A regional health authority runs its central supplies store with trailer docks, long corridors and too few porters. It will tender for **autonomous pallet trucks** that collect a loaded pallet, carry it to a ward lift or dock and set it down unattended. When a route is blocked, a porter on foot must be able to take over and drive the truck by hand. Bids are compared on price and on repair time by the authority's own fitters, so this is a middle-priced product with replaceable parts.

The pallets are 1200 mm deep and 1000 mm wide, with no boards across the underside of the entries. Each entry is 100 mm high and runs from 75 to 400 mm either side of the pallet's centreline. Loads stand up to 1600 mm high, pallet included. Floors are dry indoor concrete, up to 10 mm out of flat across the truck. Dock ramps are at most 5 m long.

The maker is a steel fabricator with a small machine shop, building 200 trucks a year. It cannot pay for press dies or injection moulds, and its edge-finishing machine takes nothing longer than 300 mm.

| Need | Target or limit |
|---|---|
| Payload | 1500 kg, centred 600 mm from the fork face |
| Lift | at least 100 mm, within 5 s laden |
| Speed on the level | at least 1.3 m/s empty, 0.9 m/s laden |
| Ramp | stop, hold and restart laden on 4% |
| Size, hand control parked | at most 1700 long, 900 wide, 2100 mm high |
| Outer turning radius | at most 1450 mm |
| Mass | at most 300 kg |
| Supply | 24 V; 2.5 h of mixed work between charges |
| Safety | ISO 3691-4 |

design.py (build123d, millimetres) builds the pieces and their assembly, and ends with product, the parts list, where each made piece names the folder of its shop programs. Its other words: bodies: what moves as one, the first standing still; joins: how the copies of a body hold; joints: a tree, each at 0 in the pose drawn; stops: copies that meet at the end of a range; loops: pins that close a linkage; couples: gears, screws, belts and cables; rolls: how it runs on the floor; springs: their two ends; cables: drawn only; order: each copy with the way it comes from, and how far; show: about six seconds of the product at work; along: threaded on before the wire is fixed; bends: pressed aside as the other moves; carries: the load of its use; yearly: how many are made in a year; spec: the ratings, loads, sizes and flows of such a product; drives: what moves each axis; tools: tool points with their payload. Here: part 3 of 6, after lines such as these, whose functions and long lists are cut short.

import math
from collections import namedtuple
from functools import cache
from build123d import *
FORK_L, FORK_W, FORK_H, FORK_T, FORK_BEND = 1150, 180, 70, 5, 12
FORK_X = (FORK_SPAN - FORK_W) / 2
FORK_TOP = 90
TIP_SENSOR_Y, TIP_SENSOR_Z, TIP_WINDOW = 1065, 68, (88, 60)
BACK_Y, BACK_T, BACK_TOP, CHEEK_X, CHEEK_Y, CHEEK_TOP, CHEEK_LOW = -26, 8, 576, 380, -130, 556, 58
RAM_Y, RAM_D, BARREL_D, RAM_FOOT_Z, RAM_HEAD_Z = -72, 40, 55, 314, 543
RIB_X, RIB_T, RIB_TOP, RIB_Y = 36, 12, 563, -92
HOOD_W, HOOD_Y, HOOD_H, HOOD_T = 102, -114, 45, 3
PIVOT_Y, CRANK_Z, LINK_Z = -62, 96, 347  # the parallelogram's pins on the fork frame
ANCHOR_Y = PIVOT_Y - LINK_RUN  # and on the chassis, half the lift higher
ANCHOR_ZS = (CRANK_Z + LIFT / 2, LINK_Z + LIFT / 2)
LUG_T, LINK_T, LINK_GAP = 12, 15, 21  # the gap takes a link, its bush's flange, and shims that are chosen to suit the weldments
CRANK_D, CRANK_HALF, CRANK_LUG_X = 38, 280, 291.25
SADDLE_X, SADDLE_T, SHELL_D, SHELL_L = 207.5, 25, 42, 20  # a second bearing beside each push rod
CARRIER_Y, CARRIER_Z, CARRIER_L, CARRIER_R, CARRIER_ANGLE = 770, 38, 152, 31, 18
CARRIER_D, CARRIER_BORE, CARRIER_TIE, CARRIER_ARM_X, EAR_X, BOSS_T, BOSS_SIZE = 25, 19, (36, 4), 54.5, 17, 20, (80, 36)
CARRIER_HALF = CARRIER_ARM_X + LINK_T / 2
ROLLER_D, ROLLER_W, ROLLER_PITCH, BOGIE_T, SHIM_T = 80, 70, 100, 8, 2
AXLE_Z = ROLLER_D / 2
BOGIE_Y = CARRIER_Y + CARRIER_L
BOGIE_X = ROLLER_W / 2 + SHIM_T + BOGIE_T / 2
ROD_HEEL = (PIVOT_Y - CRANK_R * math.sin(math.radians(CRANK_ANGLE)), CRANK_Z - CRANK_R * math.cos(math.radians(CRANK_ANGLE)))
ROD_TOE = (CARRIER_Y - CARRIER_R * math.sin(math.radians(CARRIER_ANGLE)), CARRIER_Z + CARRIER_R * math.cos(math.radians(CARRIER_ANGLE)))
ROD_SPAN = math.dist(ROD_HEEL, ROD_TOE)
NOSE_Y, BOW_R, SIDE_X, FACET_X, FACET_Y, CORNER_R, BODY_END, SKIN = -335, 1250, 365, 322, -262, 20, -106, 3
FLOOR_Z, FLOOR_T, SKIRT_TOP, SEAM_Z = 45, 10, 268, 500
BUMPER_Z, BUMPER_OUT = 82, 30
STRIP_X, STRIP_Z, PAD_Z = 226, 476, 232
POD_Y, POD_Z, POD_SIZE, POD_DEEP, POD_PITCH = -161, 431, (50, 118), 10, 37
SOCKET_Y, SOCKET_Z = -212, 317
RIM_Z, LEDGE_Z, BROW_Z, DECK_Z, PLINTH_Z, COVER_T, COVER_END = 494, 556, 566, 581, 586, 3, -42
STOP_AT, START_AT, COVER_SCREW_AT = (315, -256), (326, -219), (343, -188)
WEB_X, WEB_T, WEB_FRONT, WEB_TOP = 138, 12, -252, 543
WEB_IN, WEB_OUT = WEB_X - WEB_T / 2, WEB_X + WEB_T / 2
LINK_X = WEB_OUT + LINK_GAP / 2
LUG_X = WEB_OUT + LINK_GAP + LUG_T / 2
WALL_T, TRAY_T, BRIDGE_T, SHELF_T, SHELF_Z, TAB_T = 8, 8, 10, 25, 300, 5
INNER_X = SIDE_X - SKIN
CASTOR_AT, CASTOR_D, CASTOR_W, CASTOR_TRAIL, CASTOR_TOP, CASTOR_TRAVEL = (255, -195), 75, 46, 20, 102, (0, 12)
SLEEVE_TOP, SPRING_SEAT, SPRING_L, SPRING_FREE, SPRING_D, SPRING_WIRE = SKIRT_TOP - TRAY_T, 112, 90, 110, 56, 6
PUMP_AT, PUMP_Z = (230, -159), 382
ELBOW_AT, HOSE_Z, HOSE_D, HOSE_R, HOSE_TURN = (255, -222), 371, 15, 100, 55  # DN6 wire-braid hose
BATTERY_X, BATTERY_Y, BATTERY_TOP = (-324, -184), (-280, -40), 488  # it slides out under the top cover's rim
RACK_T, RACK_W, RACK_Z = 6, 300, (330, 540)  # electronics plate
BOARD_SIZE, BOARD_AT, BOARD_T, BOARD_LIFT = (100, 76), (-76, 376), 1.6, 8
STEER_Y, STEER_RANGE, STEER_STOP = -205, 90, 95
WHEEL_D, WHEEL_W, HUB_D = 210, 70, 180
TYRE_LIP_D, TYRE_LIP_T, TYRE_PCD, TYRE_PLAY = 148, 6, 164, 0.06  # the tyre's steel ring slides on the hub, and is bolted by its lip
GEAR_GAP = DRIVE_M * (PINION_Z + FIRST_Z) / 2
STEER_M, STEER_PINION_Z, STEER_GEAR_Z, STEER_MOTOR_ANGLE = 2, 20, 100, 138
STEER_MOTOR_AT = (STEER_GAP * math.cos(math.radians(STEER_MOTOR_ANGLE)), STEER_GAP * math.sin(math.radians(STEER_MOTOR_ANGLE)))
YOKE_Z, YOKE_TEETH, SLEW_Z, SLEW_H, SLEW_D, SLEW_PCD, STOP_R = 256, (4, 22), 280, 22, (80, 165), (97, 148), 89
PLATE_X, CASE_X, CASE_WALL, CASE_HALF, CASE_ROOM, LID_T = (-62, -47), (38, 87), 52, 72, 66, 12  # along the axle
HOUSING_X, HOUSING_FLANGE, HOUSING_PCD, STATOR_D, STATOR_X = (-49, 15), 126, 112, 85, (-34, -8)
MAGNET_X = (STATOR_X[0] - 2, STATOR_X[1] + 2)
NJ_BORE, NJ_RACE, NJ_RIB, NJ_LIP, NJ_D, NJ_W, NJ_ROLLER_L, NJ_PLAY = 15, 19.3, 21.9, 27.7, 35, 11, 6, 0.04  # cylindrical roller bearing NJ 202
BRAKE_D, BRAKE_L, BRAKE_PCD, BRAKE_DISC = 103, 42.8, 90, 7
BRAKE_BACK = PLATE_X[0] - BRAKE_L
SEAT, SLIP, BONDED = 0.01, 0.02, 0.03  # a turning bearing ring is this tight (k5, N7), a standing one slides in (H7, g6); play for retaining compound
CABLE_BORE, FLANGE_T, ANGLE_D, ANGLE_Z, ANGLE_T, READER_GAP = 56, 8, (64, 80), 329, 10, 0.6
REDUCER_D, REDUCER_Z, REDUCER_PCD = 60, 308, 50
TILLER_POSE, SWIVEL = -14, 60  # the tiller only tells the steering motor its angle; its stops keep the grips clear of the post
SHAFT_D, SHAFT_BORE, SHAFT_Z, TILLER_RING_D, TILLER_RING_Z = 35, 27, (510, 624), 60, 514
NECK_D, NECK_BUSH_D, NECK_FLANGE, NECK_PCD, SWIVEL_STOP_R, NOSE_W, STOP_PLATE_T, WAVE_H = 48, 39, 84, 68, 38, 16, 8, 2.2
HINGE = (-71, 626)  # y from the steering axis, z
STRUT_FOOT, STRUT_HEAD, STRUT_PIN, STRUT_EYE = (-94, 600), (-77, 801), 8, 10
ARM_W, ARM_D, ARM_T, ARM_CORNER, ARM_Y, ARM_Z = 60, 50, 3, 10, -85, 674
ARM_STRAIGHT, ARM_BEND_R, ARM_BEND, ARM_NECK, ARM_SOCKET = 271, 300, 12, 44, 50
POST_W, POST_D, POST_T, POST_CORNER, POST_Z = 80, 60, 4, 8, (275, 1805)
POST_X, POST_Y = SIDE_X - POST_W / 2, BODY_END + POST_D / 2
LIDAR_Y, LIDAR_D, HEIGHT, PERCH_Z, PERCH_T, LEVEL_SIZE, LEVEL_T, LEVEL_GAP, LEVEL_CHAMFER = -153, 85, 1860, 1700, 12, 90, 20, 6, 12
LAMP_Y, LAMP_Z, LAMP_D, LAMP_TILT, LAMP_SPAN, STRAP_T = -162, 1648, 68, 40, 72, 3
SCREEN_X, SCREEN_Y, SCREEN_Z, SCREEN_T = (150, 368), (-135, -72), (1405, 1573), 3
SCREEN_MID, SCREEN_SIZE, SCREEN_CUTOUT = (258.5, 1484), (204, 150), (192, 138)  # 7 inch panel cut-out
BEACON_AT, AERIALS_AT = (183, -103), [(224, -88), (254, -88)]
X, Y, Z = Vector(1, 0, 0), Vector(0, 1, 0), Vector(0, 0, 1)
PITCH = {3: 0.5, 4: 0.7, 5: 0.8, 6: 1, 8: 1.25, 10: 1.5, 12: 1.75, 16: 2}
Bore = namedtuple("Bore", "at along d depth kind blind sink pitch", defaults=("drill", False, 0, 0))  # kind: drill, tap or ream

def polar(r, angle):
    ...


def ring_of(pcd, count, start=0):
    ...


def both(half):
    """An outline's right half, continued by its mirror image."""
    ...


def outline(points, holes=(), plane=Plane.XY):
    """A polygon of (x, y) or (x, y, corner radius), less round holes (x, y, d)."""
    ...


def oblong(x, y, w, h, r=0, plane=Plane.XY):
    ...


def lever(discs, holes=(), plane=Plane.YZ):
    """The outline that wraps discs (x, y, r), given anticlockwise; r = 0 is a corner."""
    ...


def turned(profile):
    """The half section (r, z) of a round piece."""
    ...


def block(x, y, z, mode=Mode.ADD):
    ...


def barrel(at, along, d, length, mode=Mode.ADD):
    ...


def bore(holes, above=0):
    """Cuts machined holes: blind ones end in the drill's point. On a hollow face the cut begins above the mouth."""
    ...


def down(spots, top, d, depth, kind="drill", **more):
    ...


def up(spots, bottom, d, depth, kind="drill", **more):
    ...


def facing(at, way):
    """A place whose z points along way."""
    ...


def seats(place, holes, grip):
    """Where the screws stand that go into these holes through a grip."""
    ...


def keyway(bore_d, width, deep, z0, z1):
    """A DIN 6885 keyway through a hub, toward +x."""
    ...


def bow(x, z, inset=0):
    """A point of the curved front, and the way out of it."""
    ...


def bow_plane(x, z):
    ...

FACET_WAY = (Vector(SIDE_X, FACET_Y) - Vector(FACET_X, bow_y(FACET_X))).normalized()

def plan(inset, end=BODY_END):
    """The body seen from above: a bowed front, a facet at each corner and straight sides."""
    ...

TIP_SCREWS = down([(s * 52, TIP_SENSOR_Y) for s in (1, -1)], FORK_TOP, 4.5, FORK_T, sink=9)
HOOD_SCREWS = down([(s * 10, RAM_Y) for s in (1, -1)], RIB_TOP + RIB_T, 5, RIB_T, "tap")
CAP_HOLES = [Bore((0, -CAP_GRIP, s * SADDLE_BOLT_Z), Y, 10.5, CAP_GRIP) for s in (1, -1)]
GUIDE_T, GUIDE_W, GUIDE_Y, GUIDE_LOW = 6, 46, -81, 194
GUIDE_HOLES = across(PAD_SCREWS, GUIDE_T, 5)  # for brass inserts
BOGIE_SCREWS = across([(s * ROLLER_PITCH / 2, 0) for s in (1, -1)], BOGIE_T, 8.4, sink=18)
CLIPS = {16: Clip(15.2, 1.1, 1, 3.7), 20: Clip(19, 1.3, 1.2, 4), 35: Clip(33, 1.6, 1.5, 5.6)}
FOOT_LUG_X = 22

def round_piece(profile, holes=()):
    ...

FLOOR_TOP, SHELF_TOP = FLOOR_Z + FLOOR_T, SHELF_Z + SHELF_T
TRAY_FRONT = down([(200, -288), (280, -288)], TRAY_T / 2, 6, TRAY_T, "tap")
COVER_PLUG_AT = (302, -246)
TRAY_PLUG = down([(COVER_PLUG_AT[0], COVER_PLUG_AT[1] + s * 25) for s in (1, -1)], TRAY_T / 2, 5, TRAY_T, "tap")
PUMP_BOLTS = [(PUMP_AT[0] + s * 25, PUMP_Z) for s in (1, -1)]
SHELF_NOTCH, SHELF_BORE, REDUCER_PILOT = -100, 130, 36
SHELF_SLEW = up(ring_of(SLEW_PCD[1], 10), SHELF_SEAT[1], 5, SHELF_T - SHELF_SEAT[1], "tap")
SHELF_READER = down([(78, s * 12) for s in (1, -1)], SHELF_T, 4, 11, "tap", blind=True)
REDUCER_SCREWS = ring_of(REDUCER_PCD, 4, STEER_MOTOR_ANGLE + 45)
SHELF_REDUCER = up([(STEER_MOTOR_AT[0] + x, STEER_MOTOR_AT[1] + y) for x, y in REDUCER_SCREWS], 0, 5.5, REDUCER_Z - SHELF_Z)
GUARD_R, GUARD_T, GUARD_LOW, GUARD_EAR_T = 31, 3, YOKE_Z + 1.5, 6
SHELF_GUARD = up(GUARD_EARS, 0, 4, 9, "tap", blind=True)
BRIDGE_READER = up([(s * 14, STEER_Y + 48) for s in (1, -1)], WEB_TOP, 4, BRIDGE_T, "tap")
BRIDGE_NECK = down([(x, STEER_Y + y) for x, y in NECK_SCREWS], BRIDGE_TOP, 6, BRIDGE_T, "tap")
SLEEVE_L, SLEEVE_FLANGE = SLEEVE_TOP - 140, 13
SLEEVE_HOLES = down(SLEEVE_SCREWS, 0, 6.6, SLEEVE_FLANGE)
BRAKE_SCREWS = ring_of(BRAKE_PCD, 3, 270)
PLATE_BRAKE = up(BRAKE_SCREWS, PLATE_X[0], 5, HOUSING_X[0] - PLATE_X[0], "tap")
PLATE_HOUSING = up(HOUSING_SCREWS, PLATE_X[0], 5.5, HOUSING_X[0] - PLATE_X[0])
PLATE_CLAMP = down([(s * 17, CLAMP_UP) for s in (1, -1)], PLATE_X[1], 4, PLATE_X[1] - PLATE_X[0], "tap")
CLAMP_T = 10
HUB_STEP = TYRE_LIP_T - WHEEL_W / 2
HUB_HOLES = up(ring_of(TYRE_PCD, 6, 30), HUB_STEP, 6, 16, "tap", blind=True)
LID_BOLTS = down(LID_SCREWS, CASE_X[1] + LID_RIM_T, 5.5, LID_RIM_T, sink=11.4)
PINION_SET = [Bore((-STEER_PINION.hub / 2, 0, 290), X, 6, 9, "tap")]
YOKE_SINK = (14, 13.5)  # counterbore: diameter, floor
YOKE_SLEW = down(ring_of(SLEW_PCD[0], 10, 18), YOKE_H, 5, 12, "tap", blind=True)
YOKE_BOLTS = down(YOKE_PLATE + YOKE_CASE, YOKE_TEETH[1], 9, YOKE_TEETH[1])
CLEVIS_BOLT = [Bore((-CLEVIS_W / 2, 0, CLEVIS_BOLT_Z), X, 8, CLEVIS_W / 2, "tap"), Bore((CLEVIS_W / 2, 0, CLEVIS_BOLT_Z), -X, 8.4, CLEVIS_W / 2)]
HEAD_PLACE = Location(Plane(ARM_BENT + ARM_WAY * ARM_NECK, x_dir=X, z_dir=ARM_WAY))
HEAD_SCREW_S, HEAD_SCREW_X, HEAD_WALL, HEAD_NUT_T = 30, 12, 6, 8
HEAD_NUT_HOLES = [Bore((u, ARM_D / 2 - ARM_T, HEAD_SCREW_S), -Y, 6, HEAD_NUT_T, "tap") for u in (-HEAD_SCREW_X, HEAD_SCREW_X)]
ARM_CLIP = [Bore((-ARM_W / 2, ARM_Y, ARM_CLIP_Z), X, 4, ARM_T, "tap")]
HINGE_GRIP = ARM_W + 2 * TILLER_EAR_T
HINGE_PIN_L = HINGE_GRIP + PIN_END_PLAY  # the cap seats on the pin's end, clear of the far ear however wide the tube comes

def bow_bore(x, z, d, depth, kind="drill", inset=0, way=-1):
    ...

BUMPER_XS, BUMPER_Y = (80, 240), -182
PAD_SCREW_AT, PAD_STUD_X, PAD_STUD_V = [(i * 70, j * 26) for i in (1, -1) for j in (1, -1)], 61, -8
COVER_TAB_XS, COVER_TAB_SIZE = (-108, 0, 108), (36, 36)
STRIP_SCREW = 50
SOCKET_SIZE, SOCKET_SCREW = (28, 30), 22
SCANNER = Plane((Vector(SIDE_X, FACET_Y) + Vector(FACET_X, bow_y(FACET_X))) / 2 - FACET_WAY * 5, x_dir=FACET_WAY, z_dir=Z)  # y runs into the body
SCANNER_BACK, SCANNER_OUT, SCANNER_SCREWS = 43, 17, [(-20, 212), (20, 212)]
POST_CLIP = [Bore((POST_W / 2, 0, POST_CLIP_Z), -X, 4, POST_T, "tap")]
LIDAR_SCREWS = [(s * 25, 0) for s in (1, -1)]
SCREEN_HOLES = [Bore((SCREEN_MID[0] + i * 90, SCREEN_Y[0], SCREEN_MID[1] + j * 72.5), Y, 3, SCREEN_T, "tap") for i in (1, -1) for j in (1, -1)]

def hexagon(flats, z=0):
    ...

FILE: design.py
@cache
def make_ring(inner, outer, length, z=0):
    with BuildPart() as ring:
        barrel((0, 0, z), Z, outer, length)
        barrel((0, 0, z), Z, inner, length, Mode.SUBTRACT)
    return ring.part


@cache
def make_dowel(d, length):
    return round_piece([(0, 0), (d / 2 - 0.6, 0), (d / 2, 0.6), (d / 2, length - 0.6), (d / 2 - 0.6, length), (0, length)])


@cache
def make_spring_pin(d, length):
    with BuildPart() as pin:
        barrel((0, 0, -length / 2), Z, d, length)
        barrel((0, 0, -length / 2), Z, 0.6 * d, length, Mode.SUBTRACT)
        block((-0.3, 0.3), (-d, 0), (-length, length), Mode.SUBTRACT)
    return pin.part


@cache
def make_circlip(d):
    clip = CLIPS[d]
    with BuildPart() as ring:
        with BuildSketch():
            with Locations((0, 0.13 * clip.lug)):
                Circle(clip.groove / 2 + 0.53 * clip.lug)
            with Locations((0, -clip.groove / 2)):
                Rectangle(2.8 * clip.lug, 2 * clip.lug)
            Circle(clip.groove / 2 + clip.lug, mode=Mode.INTERSECT)
            Circle(clip.groove / 2, mode=Mode.SUBTRACT)
            Rectangle(0.9 * clip.lug, d, align=(Align.CENTER, Align.MAX), mode=Mode.SUBTRACT)
        extrude(amount=clip.thick)
    return ring.part


@cache
def make_bush(d, outer, length, flange):
    """The flange seats on z = 0, the body lies below."""
    wall = (outer - d) / 2
    return round_piece([(d / 2, wall), (flange / 2, wall), (flange / 2, 0), (outer / 2, 0), (outer / 2, wall - length + 0.6), (outer / 2 - 0.2, wall - length), (d / 2, wall - length)])


@cache
def make_grommet(d):
    """The flange seats on z = 0, the body lies below."""
    return round_piece([(d / 2 - 2, 1.5), (d / 2 + 2, 1.5, 1), (d / 2 + 2, 0), (d / 2, 0), (d / 2, -8), (d / 2 - 1, -9), (d / 2 - 2, -9)])


@cache
def make_key(key):
    with BuildPart() as piece:
        with BuildSketch(Plane.YZ.offset(key.shaft / 2 - key.deep)):
            with Locations((0, key.z)):
                SlotOverall(key.length, key.width, rotation=90)
        extrude(amount=key.height)
    return piece.part


@cache
def make_bearing(d, outer, width):
    """Inner ring, and outer ring with its seals."""
    split, race = d / 2 + 0.15 * (outer - d), outer / 2 - 0.12 * (outer - d)
    seals = [(split + 0.3, 0.3), (race, 0.3), (race, 0), (outer / 2, 0), (outer / 2, width), (race, width), (race, width - 0.3), (split + 0.3, width - 0.3)]
    return make_ring(d, 2 * split, width), round_piece(seals)


@cache
def make_wheel_bearing(d, outer, width):
    """The same, with the ball row in the inner ring's groove."""
    inner, sealed = make_bearing(d, outer, width)
    row, ball = Pos(0, 0, width / 2), 0.15 * (outer - d)
    with BuildPart() as grooved:
        add(inner)
        add(row * Solid.make_torus((d + outer) / 4, ball + 0.1), mode=Mode.SUBTRACT)
    with BuildPart() as filled:
        add(sealed)
        add(row * Solid.make_torus((d + outer) / 4, ball))
    return grooved.part, filled.part


def make_roller_race():
    """The NJ 202's inner ring, with its rib at the top. It parts from the rollers, and is slim enough to pass the wheel gear's teeth."""
    r, race, rib = NJ_BORE / 2, NJ_RACE / 2, (NJ_W + NJ_ROLLER_L) / 2 + 0.2
    return round_piece([(r, 0), (race - 0.6, 0), (race, 2), (race, rib), (NJ_RIB / 2, rib), (NJ_RIB / 2, NJ_W), (r + 0.5, NJ_W), (r, NJ_W - 0.5)])


def make_roller_row():
    """The NJ 202's outer ring, which keeps its caged rollers."""
    r, row, lip, end = NJ_D / 2, (NJ_RACE + NJ_PLAY) / 2, NJ_LIP / 2, (NJ_W - NJ_ROLLER_L) / 2
    return round_piece([(lip, 0), (r - 0.6, 0), (r, 0.6), (r, NJ_W - 0.6), (r - 0.6, NJ_W), (lip, NJ_W), (lip, NJ_W - end), (row, NJ_W - end), (row, end), (lip, end)])


def make_crank_shell():
    with BuildPart() as shell:
        barrel((-SHELL_L / 2, 0, 0), X, SHELL_D - BONDED, SHELL_L)
        barrel((-SHELL_L / 2, 0, 0), X, CRANK_D, SHELL_L, Mode.SUBTRACT)
        block((-SHELL_L, SHELL_L), (-SHELL_D, 0), (-SHELL_D, SHELL_D), Mode.SUBTRACT)
    return shell.part


def make_friction_washer():
    """Three waves, at its working height."""
    thick = 0.6
    rise = (WAVE_H - thick) / 2
    rims = [Edge.make_spline([(*polar(d / 2, a), rise * (1 + math.cos(math.radians(3 * a)))) for a in range(0, 360, 10)], periodic=True) for d in (SHAFT_D + 1, 46)]
    with BuildPart() as washer:
        extrude(Face.make_surface_from_curves(*rims), thick, dir=Z)
    return washer.part


LUG_PALM, LUG_REACH, LUG_TUBE = 2, 20.5, 6.8


def make_cable_lug():
    """The palm lies on z = 0, and the wire leaves along +y."""
    with BuildPart() as lug:
        extrude(lever([(0, 0, 5.5), (0, 9, 4)], [(0, 0, 6.4)], Plane.XY), LUG_PALM, dir=Z)
        barrel((0, LUG_REACH, LUG_TUBE / 2), -Y, LUG_TUBE, 11)
        barrel((0, LUG_REACH, LUG_TUBE / 2), -Y, 4.8, 9, Mode.SUBTRACT)
    return lug.part


def threads(holes):
    return [{"male": False, "d": h.d, "pitch": h.pitch or PITCH[h.d], "from": tuple(h.at), "to": tuple(Vector(h.at) + Vector(h.along) * h.depth)} for h in holes if h.kind == "tap"]


def stud(d, pitch, z0, z1, male=True):
    return [{"male": male, "d": d, "pitch": pitch, "from": (0, 0, z0), "to": (0, 0, z1)}]


def make_roller_core():
    half, seat = ROLLER_W / 2, 23.5 - SEAT / 2
    return round_piece([(17, 14 - half), (seat, 14 - half), (seat, -half), (30, -half), (30, half), (seat, half), (seat, half - 14), (17, half - 14)])


def make_tread(inner, outer, width):
    return round_piece([(inner / 2, -width / 2), (outer / 2, -width / 2, 4), (outer / 2, width / 2, 4), (inner / 2, width / 2)])


TYRE_HOLES = up([h.at[:2] for h in HUB_HOLES], -WHEEL_W / 2, 6.6, TYRE_LIP_T, sink=13.6)


def make_tyre():
    with BuildPart() as tyre:
        add(make_tread(TYRE_LIP_D, WHEEL_D, WHEEL_W))
        barrel((0, 0, HUB_STEP), Z, HUB_D, WHEEL_W, Mode.SUBTRACT)
        bore(TYRE_HOLES)
    return tyre.part


TIP_SENSOR_HOLES = down([h.at[:2] for h in TIP_SCREWS], FORK_TOP - FORK_T, 4, 10, "tap", blind=True)


def make_tip_sensor():
    under = FORK_TOP - FORK_T
    with BuildPart() as sensor:
        extrude(oblong(0, TIP_SENSOR_Y, TIP_WINDOW[0] - 1, TIP_WINDOW[1] - 1, 19.5, Plane.XY.offset(FORK_TOP)), 30, dir=-Z)
        extrude(oblong(0, TIP_SENSOR_Y, 116, 18, 6, Plane.XY.offset(under)), 16, dir=-Z)
        barrel((0, TIP_SENSOR_Y, TIP_SENSOR_Z), Y, 12, FORK_L - FORK_T - 2 - TIP_SENSOR_Y)
        bore(TIP_SENSOR_HOLES)
    return sensor.part


RAM_SPAN, PORT_Z, PORT_OUT = RAM_HEAD_Z - RAM_FOOT_Z, HOSE_Z - RAM_FOOT_Z, 40
PORT_WAY = Vector(polar(1, -HOSE_TURN))
G14, G14_PITCH, OIL_WAY, EYE_PLAY = 13.16, 1.337, 5, 1  # ports and hose ends are G1/4
RAM_PORT = Bore(PORT_WAY * PORT_OUT + Z * PORT_Z, -PORT_WAY, G14, 13, "tap", pitch=G14_PITCH)


def make_cylinder_barrel():
    guide = RAM_D / 2 + 0.03
    with BuildPart() as body:
        extrude(lever([(0, 0, 19), (19, 37, 0), (-19, 37, 0)], [(0, 0, 20)]), FOOT_LUG_X - LUG_T / 2 - EYE_PLAY, both=True)
        revolve(turned([(0, 36), (BARREL_D / 2, 36), (BARREL_D / 2, 188), (29, 188), (29, 204), (27, 206), (guide, 206), (guide, 170), (22.5, 170), (22.5, 48), (0, 48)]), Axis.Z)
        barrel(RAM_PORT.at, RAM_PORT.along, 22, 16)
        bore([RAM_PORT, Bore(RAM_PORT.at, RAM_PORT.along, OIL_WAY, 20)])
    return body.part


def make_cylinder_ram():
    half = RIB_X - RIB_T / 2 - EYE_PLAY
    with BuildPart() as ram:
        barrel((0, 0, 48), Z, RAM_D, RAM_SPAN - 56)
        barrel((-half, 0, RAM_SPAN), X, 34, 2 * half)
        barrel((-RIB_X, 0, RAM_SPAN), X, 20, 2 * RIB_X, Mode.SUBTRACT)
    return ram.part


PUMP_HOLES = [Bore((x - PUMP_AT[0], 45, 0), -Y, 10, 16, "tap", True) for x, _ in PUMP_BOLTS]
PUMP_PORT = Bore((ELBOW_AT[0] - PUMP_AT[0], -45, HOSE_Z - PUMP_Z), Y, G14, 13, "tap", pitch=G14_PITCH)


def make_power_unit():
    with BuildPart() as pump:
        block((-45, 45), (-45, 45), (-22, 22))
        revolve(turned([(0, -108), (43, -108, 10), (43, -22), (41, -22), (41, 146, 8), (0, 146)]), Axis.Z)  # tank below, motor above
        block((-20, 20), (-72, -38), (70, 120))  # lift contactor
        barrel((45, -28, -5), X, 30, 38)  # lowering valve
        bore(PUMP_HOLES + [PUMP_PORT, Bore(PUMP_PORT.at, Y, OIL_WAY, 30)])
    return pump.part


STUD_L, NUT_IN, FITTING_L, HOSE_IN = 11, 9, 24, 27  # a stud in its port, and in a hose's nut; a fitting's reach; where the hose starts in its end
ELBOW_OUT = PUMP_AT[1] + PUMP_PORT.at[1] - ELBOW_AT[1]


def make_hose_elbow():
    with BuildPart() as elbow:
        barrel((0, 0, -STUD_L), Z, G14, STUD_L)
        extrude(hexagon(19), 7, dir=Z)  # lock nut
        block((-8, 12), (-8, 8), (7, ELBOW_OUT + 8))
        barrel((0, 0, ELBOW_OUT), X, G14, FITTING_L)
        barrel((0, 0, -STUD_L), Z, OIL_WAY, STUD_L + ELBOW_OUT + 3, Mode.SUBTRACT)
        barrel((-3, 0, ELBOW_OUT), X, OIL_WAY + 0.4, FITTING_L + 3, Mode.SUBTRACT)
    return elbow.part


def make_burst_valve():
    with BuildPart() as valve:
        barrel((0, 0, -STUD_L), Z, G14, STUD_L + FITTING_L)
        extrude(hexagon(19), 12, dir=Z)
        barrel((0, 0, -STUD_L), Z, OIL_WAY, STUD_L + FITTING_L, Mode.SUBTRACT)
    return valve.part


def make_hose_end():
    """A swivel nut, and a ferrule that is crimped over the hose."""
    with BuildPart() as end:
        extrude(hexagon(19), 18, dir=Z)
        revolve(turned([(0, 18), (8, 18), (8, 23), (9, 23), (10, 24), (10, 52), (9, 53), (HOSE_D / 2, 53), (HOSE_D / 2, HOSE_IN), (0, HOSE_IN)]), Axis.Z)
        barrel((0, 0, 0), Z, G14, NUT_IN, Mode.SUBTRACT)
        barrel((0, 0, 0), Z, OIL_WAY, HOSE_IN, Mode.SUBTRACT)
    return end.part


HOSE_ENDS = [(Vector(ELBOW_AT[0] - FITTING_L + NUT_IN, ELBOW_AT[1], HOSE_Z), -X), (Vector(0, RAM_Y, HOSE_Z) + PORT_WAY * (PORT_OUT + FITTING_L - NUT_IN), PORT_WAY)]


def make_hose():
    (start, out), (end, back) = [(at + along * HOSE_IN, along) for at, along in HOSE_ENDS]
    corner, leg = end + back * ((start.Y - end.Y) / back.Y), HOSE_R * math.tan(math.radians(HOSE_TURN / 2))
    with BuildPart() as hose:
        with BuildLine() as path:
            Line(start, corner - out * leg)
            TangentArc(corner - out * leg, corner - back * leg, tangent=out)
            Line(corner - back * leg, end)
        with BuildSketch(Plane(start, z_dir=out)):
            Circle(HOSE_D / 2)
            Circle(3.2, mode=Mode.SUBTRACT)
        sweep(path=path.wire())
    return hose.part


def box_unit(x, y, z, ears, holes, r=3):
    """A housing with fixing ears, both given by their spans."""
    with BuildPart() as unit:
        block(x, y, z)
        fillet(unit.edges().filter_by(Axis.Z), r)
        block(*ears)
        bore(holes)
    return unit.part


def make_rack_unit(unit):
    holes = [Bore((0, -3, s * (unit.h / 2 + 7)), Y, 4.5, 3) for s in (1, -1)]
    with BuildPart() as box:
        add(box_unit((-unit.w / 2, unit.w / 2), (-unit.deep, 0), (-unit.h / 2, unit.h / 2), ((-8, 8), (-3, 0), (-unit.h / 2 - 12, unit.h / 2 + 12)), holes))
        for k in range(int(unit.w // 10) - 1):  # cooling ribs
            x = (k - (unit.w // 10 - 2) / 2) * 10
            block((x - 2, x + 2), (-unit.deep, 3 - unit.deep), (-unit.h / 2, unit.h / 2), Mode.SUBTRACT)
    return box.part


def make_web_unit():
    """Lies on x = 0, toward +x."""
    return box_unit((0, 32), (-46, 46), (-22, 26), ((0, 3), (-62, 62), (-8, 8)), [Bore((3, s * 56, 0), -X, 5.5, 3) for s in (1, -1)])


def make_battery():
    holes = down([(-h.at[0], h.at[1]) for h in TRAY_FRONT], SKIRT_TOP + 4, 6.6, 4)
    with BuildPart() as battery:
        add(box_unit(BATTERY_X, BATTERY_Y, (SKIRT_TOP, BATTERY_TOP), ((-288, -192), (-295, -270), (SKIRT_TOP, SKIRT_TOP + 4)), holes, 8))
        block((-262, -222), (-298, BATTERY_Y[0]), (385, 425))  # plug
        block((BATTERY_X[0] - 14, BATTERY_X[0]), (-262, -232), (345, 371))  # hand charger's plug
    return battery.part


def make_main_contactor():
    holes = down([h.at[:2] for h in TRAY_FRONT], SKIRT_TOP + 4, 6.6, 4)
    return box_unit((196, 260), (-274, -226), (SKIRT_TOP, 330), ((192, 288), (-295, -270), (SKIRT_TOP, SKIRT_TOP + 4)), holes)


def make_cover_socket():
    with BuildPart() as socket:
        add(box_unit((-28, 28), (-18, 18), (0, 32), ((-6, 6), (-31, 31), (0, 3)), down([(0, h.at[1] - COVER_PLUG_AT[1]) for h in TRAY_PLUG], 3, 5.5, 3)))
        block((-24, 24), (-14, 14), (20, 32), Mode.SUBTRACT)
    return socket.part


def make_cover_plug():
    with BuildPart() as plug:
        block((-24, 24), (-14, 14), (20, 32))
        extrude(oblong(0, 0, 56, 36, 3, Plane.XY.offset(32)), 24, dir=Z)
    return plug.part


def make_fuse_holder(fuse):
    w, h = fuse.w / 2, fuse.h / 2
    return box_unit((-w, w), (-28, 0), (-h, h), ((-6, 6), (-3, 0), (-h - 16, h + 16)), [Bore((0, -3, s * (h + 9)), Y, 5.5, 3) for s in (1, -1)])


def make_horn():
    with BuildPart() as horn:
        revolve(turned([(0, 0), (24, 0), (24, 30, 4), (0, 30)]), Axis.Z)
        extrude(oblong(0, 0, 14, 77, 4), 3, dir=Z)
        bore(down([(0, s * 32.5) for s in (1, -1)], 3, 5.5, 3))
    return horn.part


def make_castor_stem():
    return round_piece([(0, -12), (30, -12), (30, -3), (27, 0), (6, 0), (6, 19), (5, 20), (0, 20)])


CASTOR_AXLE = (CASTOR_TRAIL, CASTOR_D / 2 - CASTOR_TOP)


def make_castor_fork():
    leg = CASTOR_W / 2 + 1
    with BuildPart() as fork:
        extrude(lever([(*CASTOR_AXLE, 12), (30, -17, 0), (-28, -17, 0)]), leg + 4, both=True)
        block((-leg, leg), (-60, 60), (-90, -21), Mode.SUBTRACT)
        barrel((0, 0, -17), Z, 62, 5)
        barrel((-leg, *CASTOR_AXLE), X, 12, 2 * leg)
    return fork.part

def make_stator():
    with BuildPart() as stack:
        barrel((0, 0, STATOR_X[0]), Z, STATOR_D, STATOR_X[1] - STATOR_X[0])
        barrel((0, 0, STATOR_X[0]), Z, 63, STATOR_X[1] - STATOR_X[0], Mode.SUBTRACT)
        with Locations((0, 0, sum(STATOR_X) / 2)):
            with PolarLocations(31.5, 18):
                Box(2.4, 1.2, STATOR_X[1] - STATOR_X[0], mode=Mode.SUBTRACT)
    return stack.part


def make_winding():
    return round_piece([(32.8, 0), (40.3, 0), (40.3, 5.5, 2), (32.8, 5.5, 2)])


def make_motor_rotor():
    length = MAGNET_X[1] - MAGNET_X[0]
    with BuildPart() as rotor:
        barrel((0, 0, MAGNET_X[0]), Z, 61.8, length)
        barrel((0, 0, MAGNET_X[0]), Z, 51, length, Mode.SUBTRACT)
        with Locations((0, 0, sum(MAGNET_X) / 2)):
            with PolarLocations(30.9, 20):
                Box(5, 0.5, length, mode=Mode.SUBTRACT)
    return rotor.part


BRAKE_HOLES = up([(s * 22, 0) for s in (1, -1)], BRAKE_BACK, 3, 6, "tap", blind=True)
BRAKE_JACKS = up([(0, s * 32) for s in (1, -1)], BRAKE_BACK, 4.5, BRAKE_L - BRAKE_DISC - 6, blind=True)  # two screws here draw the armature off by hand


def make_brake_body():
    with BuildPart() as body:
        barrel((0, 0, BRAKE_BACK), Z, BRAKE_D, BRAKE_L - BRAKE_DISC)
        for x, y in BRAKE_SCREWS:
            barrel((x, y, BRAKE_BACK), Z, 9, BRAKE_L)
        barrel((0, 0, BRAKE_BACK), Z, 31, BRAKE_L, Mode.SUBTRACT)
        bore(up(BRAKE_SCREWS, BRAKE_BACK, 5.3, BRAKE_L) + BRAKE_HOLES + BRAKE_JACKS)
    return body.part


def make_brake_disc():
    with BuildPart() as disc:
        barrel((0, 0, PLATE_X[0]), -Z, 77, BRAKE_DISC)
        barrel((0, 0, PLATE_X[0]), -Z, 30, 20)
        barrel((0, 0, PLATE_X[0]), -Z, 14, 20, Mode.SUBTRACT)
        keyway(14, 5, 2.3, PLATE_X[0] - 20, PLATE_X[0])
    return disc.part


def make_encoder_case():
    with BuildPart() as case:
        barrel((0, 0, BRAKE_BACK), -Z, 36, 11.5)
        extrude(oblong(0, 0, 52, 10, 4, Plane.XY.offset(BRAKE_BACK)), 3, dir=-Z)
        barrel((0, 0, BRAKE_BACK), -Z, 28, 10, Mode.SUBTRACT)
        bore(up([h.at[:2] for h in BRAKE_HOLES], BRAKE_BACK - 3, 3.4, 3))
    return case.part


def slew_ring(inner, outer, pcd, start, from_top):
    with BuildPart() as ring:
        add(make_ring(inner, outer, SLEW_H))
        bore(up(ring_of(pcd, 10, start), 0, 5.5, SLEW_H))
        if not from_top:
            bore(up(ring_of(pcd, 10, start), 0, 9.5, 5.4))
    return ring.part


def make_slew_outer():
    return slew_ring(124.4, SLEW_D[1], SLEW_PCD[1], 0, False)


def make_slew_inner():
    return slew_ring(SLEW_D[0], 123.6, SLEW_PCD[0], 18, True)


REDUCER_HOLES = up(REDUCER_SCREWS, 0, 5, 10, "tap", blind=True)


def make_steering_motor():
    with BuildPart() as motor:
        barrel((0, 0, -3), Z, REDUCER_PILOT - 0.04, 3)
        barrel((0, 0, 0), Z, REDUCER_D, 72)
        extrude(oblong(0, 0, REDUCER_D, REDUCER_D, 7, Plane.XY.offset(72)), 98, dir=Z)
        barrel((0, 0, 170), Z, 54, 24)
        barrel((0, 0, -3), Z, 20.1, 33, Mode.SUBTRACT)
        bore(REDUCER_HOLES)
    return motor.part


def make_reducer_shaft():
    with BuildPart() as shaft:
        revolve(turned([(0, -35), (7.5, -35), (7.99, -34.5), (7.99, -8), (10, -8), (10, 30), (0, 30)]), Axis.Z)
        block((0, 10), (-2.5, 2.5), (-33, -10))  # its key
    return shaft.part


READER_H = ANGLE_Z + ANGLE_T + 2 - SHELF_TOP
TILLER_READER_H = WEB_TOP - TILLER_RING_Z + 2


def make_angle_reader():
    with BuildPart() as reader:
        block((ANGLE_D[1] / 2 + READER_GAP, 85), (-18, 18), (0, READER_H))
        bore(up([h.at[:2] for h in SHELF_READER], 0, 4.5, READER_H))
    return reader.part


def make_tiller_reader():
    with BuildPart() as reader:
        block((-20, 20), (TILLER_RING_D / 2 + READER_GAP, 55), (-TILLER_READER_H, 0))
        bore(down([(h.at[0], h.at[1] - STEER_Y) for h in BRIDGE_READER], 0, 4.5, TILLER_READER_H))
    return reader.part


STRUT_L = math.dist(STRUT_FOOT, STRUT_HEAD)


def strut_eye(z):
    barrel((-STRUT_EYE / 2, 0, z), X, 16, STRUT_EYE)
    barrel((-STRUT_EYE / 2, 0, z), X, STRUT_PIN + 0.1, STRUT_EYE, Mode.SUBTRACT)


def make_strut_rod():
    with BuildPart() as rod:
        barrel((0, 0, 6), Z, 7.9, 100)
        strut_eye(0)
    return rod.part


def make_strut_tube():
    mouth, end = STRUT_L - 122, STRUT_L - 20
    with BuildPart() as tube:
        revolve(turned([(4, mouth), (9, mouth), (9, end), (4, end), (4, STRUT_L - 6), (0, STRUT_L - 6), (0, end - 10), (4, end - 10)]), Axis.Z)
        strut_eye(STRUT_L)
    return tube.part


HEAD_ROWS = [(0, 76, -33, 35, 15), (35, 88, -37, 41, 20), (110, 98, -35, 50, 24), (175, 94, -27, 56, 20), (222, 86, -20, 56, 14), (256, 80, -12, 54, 10)]  # along, width, front, back, corner
HEAD_WEB = [(0, 0, 136, -26, 46), (50, 4, 126, -24, 43), (88, 11, 100, -21, 35), (128, 24, 78, -22, 19), (170, 52, 80, -28, -5)]  # x, from, to, front, back
HEAD_CROWN = [(-22, 216), (-16, 234, 30), (18, 252, 60), (60, 252)]
GRIP_AXIS, GRIP_D = (4, 187), 31
GRIP_PATH = [(67, 4, 187), (108, 0, 185), (158, -13, 164), (185, -22, 118), (174, -17, 68), (132, -3, 36), (80, 6, 26), (30, 8, 25)]
WING_X = (50, 66)


def make_reversing_button():
    with BuildPart() as button:
        extrude(outline([(-29, 216), (-23, 240, 36), (16, 261, 66), (52, 262, 4), (52, HEAD_CROWN[-1][1]), *reversed(HEAD_CROWN[:-1])], plane=Plane.YZ), 41, both=True)
    return button.part


@cache
def make_horn_button():
    with BuildPart() as button:
        extrude(oblong(0, 185, 80, 28, 6, Plane.XZ.offset(16)), 16, dir=-Y)
    return button.part


def make_throttle_wing():
    half = (WING_X[1] - WING_X[0]) / 2
    with BuildPart() as wing:
        extrude(lever([(-14, -20, 13), (6, -2, 22), (-12, 12, 15)]), half, both=True)
        fillet(wing.edges().filter_by(Plane.YZ), 4)
        extrude(lever([(14, 10, 7), (50, 24, 11)]), half - 0.5, both=True)  # thumb paddle
        barrel((-half, 0, 0), X, 22, 2 * half, Mode.SUBTRACT)
    return wing.part


def make_tiller_head():
    horn = make_horn_button()
    web = [(-x, *row) for x, *row in HEAD_WEB[:0:-1]] + HEAD_WEB
    with BuildPart() as head:
        loft([oblong(0, (front + back) / 2, w, back - front, r, Plane.XY.offset(s)) for s, w, front, back, r in HEAD_ROWS])
        extrude(outline([*HEAD_CROWN, (60, 270), (-40, 270), (-40, HEAD_CROWN[0][1])], plane=Plane.YZ), 60, both=True, mode=Mode.SUBTRACT)
        barrel((-GRIP_PATH[0][0] - 5, *GRIP_AXIS), X, 22, 2 * GRIP_PATH[0][0] + 10)
        loft([Face(Wire(Edge.make_ellipse((high - low) / 2, (back - front) / 2, Plane((x, (front + back) / 2, (low + high) / 2), x_dir=Z, z_dir=X)))) for x, low, high, front, back in web])
        for s in (1, -1):
            path = Edge.make_spline([Vector(s * x, y, z) for x, y, z in GRIP_PATH], [X * s, X * -s])
            add(Solid.sweep(Face(Wire.make_circle(GRIP_D / 2, Plane(path @ 0, z_dir=X * s))), path))
            for x in (64, 86):  # lift and lower keys
                extrude(oblong(s * x, 66, 16, 34, 6, Plane.XZ.offset(-20)), 40 - x / 4, dir=Y)
        extrude(oblong(0, 0, ARM_W + 0.2, ARM_D + 0.2, ARM_CORNER), ARM_SOCKET, dir=Z, mode=Mode.SUBTRACT)
        barrel((0, 12, ARM_SOCKET), Z, 12, 30, Mode.SUBTRACT)  # cable socket
        for u in (-HEAD_SCREW_X, HEAD_SCREW_X):
            barrel((u, ARM_D / 2, HEAD_SCREW_S), Y, 6.6, 30, Mode.SUBTRACT)
            barrel((u, ARM_D / 2 + HEAD_WALL, HEAD_SCREW_S), Y, 12, 30, Mode.SUBTRACT)
        add(horn, mode=Mode.SUBTRACT)
    return head.part


def bow_holes(spots, d, depth):
    """Tapped holes in the hollow back of a fitting that lies on the curved front."""
    return [Bore((BOW_R * math.sin(u / BOW_R), v, BOW_R * (math.cos(u / BOW_R) - 1)), (math.sin(u / BOW_R), 0, math.cos(u / BOW_R)), d, depth, "tap") for u, v in spots]


def on_bow(sketch, thickness):
    extrude(Pos(0, 0, -4) * sketch, 4 + thickness, dir=Z)
    barrel((0, -100, -BOW_R), Y, 2 * BOW_R, 200, Mode.SUBTRACT)


STRIP_HOLES = bow_holes([(s * STRIP_SCREW, 0) for s in (1, -1)], 4, 5.5)
STRIP_T = 5


def make_light_strip():
    with BuildPart() as housing:
        on_bow(outline(both([(62, -14, 4), (74, 13, 2)])), STRIP_T)
        bore(STRIP_HOLES, 1)
    return housing.part


def make_strip_leds():
    with BuildPart() as leds:
        extrude(oblong(0, 1, 96, 8, 3, Plane.XY.offset(STRIP_T)), 0.6, dir=Z)
        for k in range(6):
            add(Pos((k - 2.5) * 17, 1, STRIP_T) * Solid.make_cone(7.5, 5, 2))
    return leds.part


PAD_T, PAD_SIZE, PAD_MID, PAD_BOSS, PAD_STUD_L, PAD_NUT_H, PAD_WASHER_T = 6, (60, 44), 35, 7, 19, 3.2, 1.6
PAD_HOLES = down(PAD_SCREW_AT, PAD_T, 4.5, 2 * PAD_T)


def make_charge_plate():
    with BuildPart() as plate:
        on_bow(oblong(0, 0, 150, 62, 3), PAD_T)
        for s in (1, -1):
            extrude(oblong(s * PAD_MID, 0, *PAD_SIZE, 2, Plane.XY.offset(PAD_T)), 2, dir=-Z, mode=Mode.SUBTRACT)
            barrel((s * PAD_STUD_X, PAD_STUD_V, 0), -Z, 13, PAD_BOSS)
            barrel((s * PAD_STUD_X, PAD_STUD_V, PAD_T), -Z, 6, 20, Mode.SUBTRACT)
        bore(PAD_HOLES)
    return plate.part


def make_charge_pad(s):
    with BuildPart() as pad:
        extrude(oblong(s * PAD_MID, 0, *PAD_SIZE, 2, Plane.XY.offset(PAD_T - 2)), 3, dir=Z)
        barrel((s * PAD_STUD_X, PAD_STUD_V, -PAD_STUD_L), Z, 6, PAD_STUD_L + PAD_T - 2)
    return pad.part


def make_docking_tag():
    with BuildPart() as tag:
        on_bow(oblong(0, 0, 32, 32, 2), 1.5)
    return tag.part


BUMPER_HOLES = [bow_bore(s * x, BUMPER_Z, 5, 11, "tap", way=1) for s in (1, -1) for x in BUMPER_XS] + [Bore((s * SIDE_X, BUMPER_Y, BUMPER_Z), X * s, 5, 11, "tap") for s in (1, -1)]


def make_bumper():
    rows = [(-20, 12), (-17, 21), (-10, 28), (-4, BUMPER_OUT), (4, BUMPER_OUT), (10, 28), (17, 21), (20, 12)]  # height, reach
    with BuildPart() as bumper:
        loft([Pos(0, 0, BUMPER_Z + z) * plan(-reach, CHEEK_Y - 3) for z, reach in rows], ruled=True)
        extrude(plan(0), SKIRT_TOP, dir=Z, mode=Mode.SUBTRACT)
        for s in (1, -1):
            extrude(outline([(s * (SIDE_X + 8), CHEEK_Y - 2), (s * 400, CHEEK_Y - 2), (s * 400, CHEEK_Y - 40)]), SKIRT_TOP, dir=Z, mode=Mode.SUBTRACT)
        bore(BUMPER_HOLES, 1)
    return bumper.part


SCANNER_HOLES = [Bore((u, SCANNER_BACK, z), -Y, 5, 10, "tap", True) for u, z in SCANNER_SCREWS]
SCANNER_Z = (186, 224, 250)


def make_scanner_body():
    with BuildPart() as body:
        extrude(outline(both([(28, -SCANNER_OUT, 2), (35, -8), (35, SCANNER_BACK, 3)]), plane=Plane.XY.offset(SCANNER_Z[0])), SCANNER_Z[1] - SCANNER_Z[0], dir=Z)
        block((-30, 30), (8, SCANNER_BACK), SCANNER_Z[1:])
        bore(SCANNER_HOLES)
    return body.part


def make_scanner_cap():
    with BuildPart() as cap:
        extrude(outline(both([(30, 1 - SCANNER_OUT, 4), (30, 8)]), plane=Plane.XY.offset(SCANNER_Z[1])), SCANNER_Z[2] - SCANNER_Z[1], dir=Z)
    return cap.part


def make_scanner_optics():
    return round_piece([(0, 138), (20, 138, 5), (25, SCANNER_Z[0]), (0, SCANNER_Z[0])])


@cache
def make_panel_switch(collar, head, height, handle=False):
    with BuildPart() as switch:
        revolve(turned([(0, -28), (10, -28), (10, -12), (11, -12), (11, 0), (collar / 2, 0), (collar / 2, 3), (head / 2, 3), (head / 2, height, 2), (0, height)]), Axis.Z)
        if handle:
            extrude(outline(both([(5, -30, 3), (8, 14, 5)]), plane=Plane.XY.offset(height - 4)), 20, dir=Z)
    return switch.part


def make_beacon():
    ribs = [(25 - 1.2 * (k % 2), 14 + 4 * k) for k in range(9)]
    return round_piece([(0, -12), (11, -12), (11, 0), (26, 0), (26, 14), *ribs, (24, 54, 5), (0, 54)])


def make_aerial():
    return round_piece([(0, -8), (3, -8), (3, 0), (5.5, 0), (5.5, 22), (4.5, 26), (3.5, 120, 2), (0, 120)])


SOCKET_HOLES = up([(0, s * SOCKET_SCREW) for s in (1, -1)], 0, 3, 3.6, "tap")


def make_charge_socket():
    with BuildPart() as socket:
        extrude(oblong(0, 0, 36, 54, 3), 4, dir=Z)
        extrude(oblong(0, 0, SOCKET_SIZE[0] - 0.6, SOCKET_SIZE[1] - 0.6, 3), 24, dir=-Z)
        bore(SOCKET_HOLES)
    return socket.part


def make_proximity_switch(d, length):
    return round_piece([(0, -length), (d / 2, -length), (d / 2, -0.5), (d / 2 - 0.5, 0), (0, 0)])


def make_standoff(d, flats, length):
    with BuildPart() as standoff:
        extrude(hexagon(flats), length, dir=Z)
        barrel((0, 0, 0), -Z, d, 2 * d)
        barrel((0, 0, length), -Z, d, 6, Mode.SUBTRACT)
    return standoff.part


def make_screen():
    with BuildPart() as screen:
        extrude(oblong(0, 0, SCREEN_SIZE[0], SCREEN_SIZE[1] + 3, 5), 5, dir=Z)
        extrude(oblong(0, 0, SCREEN_CUTOUT[0] - 1, SCREEN_CUTOUT[1] - 1, 6), 27, dir=-Z)
        extrude(oblong(0, 2, 154, 88, 1, Plane.XY.offset(5)), 2, dir=-Z, mode=Mode.SUBTRACT)
        for v in (-56, 60):
            block((-100, 100), (v - 1, v + 1), (4, 5), Mode.SUBTRACT)
        bore(up([(h.at[0] - SCREEN_MID[0], h.at[2] - SCREEN_MID[1]) for h in SCREEN_HOLES], 0, 3.4, 5))
    return screen.part


def make_screen_glass():
    with BuildPart() as glass:
        extrude(oblong(0, 2, 154, 88, 1, Plane.XY.offset(3)), 1, dir=Z)
    return glass.part


LIDAR_Z = PERCH_Z + PERCH_T + 2 * LEVEL_T + LEVEL_GAP
LIDAR_HOLES = up(LIDAR_SCREWS, 0, 4, 10, "tap", blind=True)


def make_lidar_base():
    with BuildPart() as base:
        extrude(oblong(-47, 8, 22, 26, 3, Plane.XY.offset(8)), 22, dir=Z)  # connector block
        barrel((0, 0, 0), Z, LIDAR_D, 52, Mode.SUBTRACT)
        barrel((0, 0, 0), Z, LIDAR_D, 16)
        bore(LIDAR_HOLES)
    return base.part


def make_lidar_body():
    return round_piece([(0, 16), (LIDAR_D / 2, 16), (LIDAR_D / 2, 52), (0, 52)])


def make_lidar_window():
    return round_piece([(0, 52), (LIDAR_D / 2, 52), (LIDAR_D / 2, HEIGHT - LIDAR_Z, 3), (0, HEIGHT - LIDAR_Z)])


LAMP_HOLES = [Bore((s * LAMP_SPAN / 2, 0, 0), X * -s, 6, 10, "tap", True) for s in (1, -1)]


def make_spot_lamp():
    with BuildPart() as lamp:
        revolve(turned([(0, -26), (LAMP_D / 2 - 3, -26, 16), (LAMP_D / 2, 24, 2), (26, 24), (26, 21), (0, 21)]), Axis.Z)
        barrel((-LAMP_SPAN / 2, 0, 0), X, 16, LAMP_SPAN)
        bore(LAMP_HOLES)
    return lamp.part


def make_spot_lens():
    return round_piece([(0, 21), (26, 21), (26, 24), (16, 28, 30), (0, 28)])


def make_post_cap():
    with BuildPart() as cap:
        extrude(oblong(0, 0, POST_W, POST_D, POST_CORNER), 5, dir=Z)
        extrude(oblong(0, 0, POST_W - 2 * POST_T, POST_D - 2 * POST_T, POST_CORNER - POST_T), 14, dir=-Z)
        extrude(oblong(0, 0, POST_W - 14, POST_D - 14, 3), 14, dir=-Z, mode=Mode.SUBTRACT)
    return cap.part


# ================================================================ places
SIDES = (1, -1)  # copy 1 is on the post's side


def either_side(z):
    """A level plate, and the same plate turned over."""
    return [Pos(0, 0, z) * Rot(0, 90 - 90 * s, 0) for s in SIDES]


FORKS = [Pos(s * FORK_X) for s in SIDES]
CRANK = Pos(0, PIVOT_Y, CRANK_Z)
SADDLES = [CRANK * Pos(s * SADDLE_X) for s in SIDES]
CARRIERS = [fork * Pos(0, CARRIER_Y, CARRIER_Z) for fork in FORKS]
BOSSES = [carrier * Pos(s * (FORK_W / 2 - FORK_T - BOSS_T / 2)) for carrier in CARRIERS for s in SIDES]
GUIDE = Pos(CHEEK_X - BACK_T - GUIDE_T / 2)
BOGIES = [fork * Pos(0, BOGIE_Y, AXLE_Z) for fork in FORKS]
ROLLERS = [bogie * Pos(0, k * ROLLER_PITCH / 2) * Rot(0, 90, 0) for bogie in BOGIES for k in (-1, 1)]
BOGIE_PLATES = [bogie * Pos(s * BOGIE_X) * Rot(0, 0, 90 - 90 * s) for bogie in BOGIES for s in SIDES]
ROD_WAY = (Vector(0, *ROD_TOE) - Vector(0, *ROD_HEEL)).normalized()
RODS = [Location(Plane((s * FORK_X, *ROD_HEEL), x_dir=X, z_dir=ROD_WAY)) for s in SIDES]
TOES = [rod * Pos(0, 0, ROD_SPAN) * Rot(180, 0, 0) for rod in RODS]
ARM_X = LINK_X + 0.75  # a link and its bush's flange lie in the middle of their gap
PIVOTS = [(y, z) for y, z in ((ANCHOR_Y, ANCHOR_ZS[0]), (ANCHOR_Y, ANCHOR_ZS[1]), (PIVOT_Y, LINK_Z))]
LINK_PINS = [facing((s * (LUG_X + LUG_T / 2), y, z), X * -s) for y, z in PIVOTS for s in SIDES]
LINK_SHIMS = [facing((s * x, y, z), X * s) for y, z in PIVOTS for s in SIDES for x in (WEB_OUT, WEB_OUT + LINK_GAP - SHIM_T)]
ROD_PINS = [facing((s * (FORK_X + EAR_X + LUG_T / 2), *ROD_HEEL), X * -s) for s in SIDES]
BOGIE_PINS = [bogie * facing((CARRIER_HALF, 0, 0), -X) for bogie in BOGIES]
FOOT_PIN_AT = facing((FOOT_LUG_X + LUG_T / 2, RAM_Y, RAM_FOOT_Z), -X)
RAM_PIN_AT = facing((RIB_X + RIB_T / 2, RAM_Y, RAM_HEAD_Z), -X)
FLOORS = either_side(FLOOR_Z + FLOOR_T / 2)
TRAYS = either_side(SKIRT_TOP - TRAY_T / 2)
WALLS = [Pos(0, BODY_END - WALL_T / 2) * Rot(0, 0, 90 - 90 * s) for s in SIDES]
WEBS = [Pos(s * WEB_X) for s in SIDES]
TABS = [Pos(s * (INNER_X - TAB_T / 2)) for s in SIDES]
SHELF = Pos(0, STEER_Y, SHELF_Z)
CASTORS = [Pos(s * CASTOR_AT[0], CASTOR_AT[1]) for s in SIDES]
RACK = Pos(0, WEB_FRONT)
BOARD = RACK * Location(Plane((BOARD_AT[0], -RACK_T - BOARD_LIFT, BOARD_AT[1]), x_dir=X, z_dir=-Y))
STEER = Pos(0, STEER_Y)
TILLER = STEER * Rot(0, 0, TILLER_POSE)
YOKE = STEER * Pos(0, 0, YOKE_Z)
DRIVE = STEER * Location(Plane((0, 0, WHEEL_D / 2), x_dir=Y, z_dir=X))
ROTOR = DRIVE * Rot(0, 0, -90)
COUNTER = DRIVE * Pos(0, GEAR_GAP) * Rot(0, 0, -90)
STEER_RATIO = STEER_GEAR_Z / STEER_PINION_Z
REDUCER = Pos(STEER_MOTOR_AT[0], STEER_Y + STEER_MOTOR_AT[1], REDUCER_Z)
PINION = REDUCER * Rot(0, 0, STEER_MOTOR_ANGLE + 180 + 180 / STEER_PINION_Z + STEER_MOTOR_ANGLE * STEER_RATIO)
STRUT = TILLER * Location(Plane((0, *STRUT_FOOT), x_dir=X, z_dir=Vector(0, *STRUT_HEAD) - Vector(0, *STRUT_FOOT)))
HEAD = TILLER * HEAD_PLACE
POST = Pos(POST_X, POST_Y)
PERCH = Pos(POST_X, LIDAR_Y, PERCH_Z)
LIDAR = Pos(POST_X, LIDAR_Y, LIDAR_Z)
LAMP = Pos(POST_X, LAMP_Y, LAMP_Z) * Rot(90 + LAMP_TILT, 0, 0)
SCREEN = Location(Plane((SCREEN_MID[0], SCREEN_Y[0], SCREEN_MID[1]), x_dir=X, z_dir=-Y))
STRIPS = [bow_plane(s * STRIP_X, STRIP_Z).location for s in SIDES]
PAD = bow_plane(0, PAD_Z).location
PAD_STUDS = [PAD * Pos(s * PAD_STUD_X, PAD_STUD_V, -PAD_BOSS) * Rot(0, 180, 0) for s in SIDES]
COVER_TABS = [Location(Plane(at, x_dir=Z.cross(out), z_dir=out)) for x in COVER_TAB_XS for at, out in [bow(x, SKIRT_TOP, SKIN + (COVER_TAB_SIZE[0] / 2) ** 2 / (2 * BOW_R))]]
COVER_PLUG = Pos(*COVER_PLUG_AT, SKIRT_TOP)
ELBOW = Location(Plane((ELBOW_AT[0], ELBOW_AT[1] + ELBOW_OUT, HOSE_Z), x_dir=-X, z_dir=-Y))
SCANNERS = [Location(Plane((s * SCANNER.origin.X, SCANNER.origin.Y, 0), x_dir=(FACET_WAY.X, s * FACET_WAY.Y, 0), z_dir=Z)) for s in SIDES]
PODS = [Location(Plane((s * INNER_X, POD_Y, POD_Z), x_dir=Y * s, z_dir=X * s)) for s in SIDES]
POD_SEATS = [[pod * Pos(0, k * POD_PITCH, SKIN - POD_DEEP) for k in (1, -1, 0)] for pod in PODS]  # top, bottom, middle
DECK_SEATS = [[Pos(s * x, y, LEDGE_Z) for s in SIDES] for x, y in (STOP_AT, START_AT)]
SOCKET = Location(Plane((-SIDE_X, SOCKET_Y, SOCKET_Z), x_dir=-Y, z_dir=-X))
BEACON = Pos(*BEACON_AT, SCREEN_Z[1])
ROLLER_BEARINGS = [roller * Pos(0, 0, z) for roller in ROLLERS for z in (ROLLER_W / 2 - 14, -ROLLER_W / 2)]
SMALL_BEARINGS = [DRIVE * Pos(0, 0, HOUSING_X[0] - 9), COUNTER * Pos(0, 0, CASE_X[1])]
NJ_BEARING = COUNTER * Pos(0, 0, CASE_WALL - NJ_W)
HERE = Pos()


def flipped(holes, thickness):
    """The same through holes, entered from the other side."""
    return [h._replace(at=Vector(h.at) + Vector(h.along) * thickness, along=-Vector(h.along)) for h in holes]


# Every screw: its size and where its copies stand. All go in with medium thread-locker.
SCREWS = {
    "Tip screw": ("ISO10642 M4x12", [p for fork in FORKS for p in seats(fork, TIP_SCREWS, 0)]),
    "Guide screw": ("ISO7380 M4x12", seats(GUIDE, GUIDE_HOLES, BACK_T)),
    "Hood screw": ("ISO7380 M5x10", seats(HERE, HOOD_SCREWS, HOOD_T)),
    "Cap screw": ("ISO4762 M10x40", [p for saddle in SADDLES for p in seats(saddle, CAP_HOLES, 0)]),
    "Axle screw": ("ISO10642 M8x20", [p for plate in BOGIE_PLATES for p in seats(plate, BOGIE_SCREWS, 0)]),
    "Housing screw": ("ISO4762 M5x25", seats(DRIVE, PLATE_HOUSING, 0)),
    "Brake screw": ("ISO4762 M5x50", seats(DRIVE, PLATE_BRAKE, BRAKE_L)),
    "Encoder screw": ("ISO4762 M3x8", seats(DRIVE, BRAKE_HOLES, 3)),
    "Gear cover screw": ("ISO10642 M5x16", seats(DRIVE, LID_BOLTS, 0)),
    "Tyre screw": ("ISO10642 M6x20", seats(DRIVE, TYRE_HOLES, 0)),
    "Clamp screw": ("ISO4762 M4x20", seats(DRIVE, PLATE_CLAMP, CLAMP_T)),
    "Yoke screw": ("ISO4762 M8x30", seats(YOKE, YOKE_BOLTS, YOKE_SINK[1] - YOKE_TEETH[1])),
    "Inner ring screw": ("ISO4762 M5x40", seats(YOKE, YOKE_SLEW, SLEW_H + FLANGE_T)),
    "Outer ring screw": ("ISO4762 M5x30", seats(SHELF, SHELF_SLEW, SLEW_H - 5.4)),
    "Reducer screw": ("ISO4762 M5x16", seats(SHELF, SHELF_REDUCER, 0)),
    "Pinion screw": ("ISO4026 M6x8", seats(PINION * Pos(0, 0, -REDUCER_Z), PINION_SET, -0.01)),
    "Guard screw": ("ISO4762 M4x12", seats(SHELF, SHELF_GUARD, GUARD_EAR_T)),
    "Reader screw": ("ISO4762 M4x25", seats(SHELF, SHELF_READER, READER_H)),
    "Tiller reader screw": ("ISO4762 M4x40", seats(HERE, BRIDGE_READER, TILLER_READER_H)),
    "Neck screw": ("ISO4762 M6x16", seats(HERE, BRIDGE_NECK, FLANGE_T)),
    "Clip screw": ("ISO7380 M4x6", seats(TILLER, ARM_CLIP, 0) + seats(POST, POST_CLIP, 0)),
    "Clevis screw": ("ISO4762 M8x55", seats(TILLER, CLEVIS_BOLT[1:], 0)),
    "Pin cap screw": ("ISO10642 M5x16", [TILLER * facing((HINGE_GRIP / 2 - HINGE_PIN_L - 4, *HINGE), -X)]),
    "Head screw": ("ISO4762 M6x16", seats(HEAD, HEAD_NUT_HOLES, ARM_T + HEAD_WALL)),
    "Sleeve screw": ("ISO4762 M6x20", [p for castor in CASTORS for p in seats(castor * Pos(0, 0, SLEEVE_TOP), flipped(SLEEVE_HOLES, SLEEVE_FLANGE), 0)]),
    "Pump screw": ("ISO4762 M10x20", seats(Pos(*PUMP_AT, PUMP_Z), PUMP_HOLES, WALL_T)),
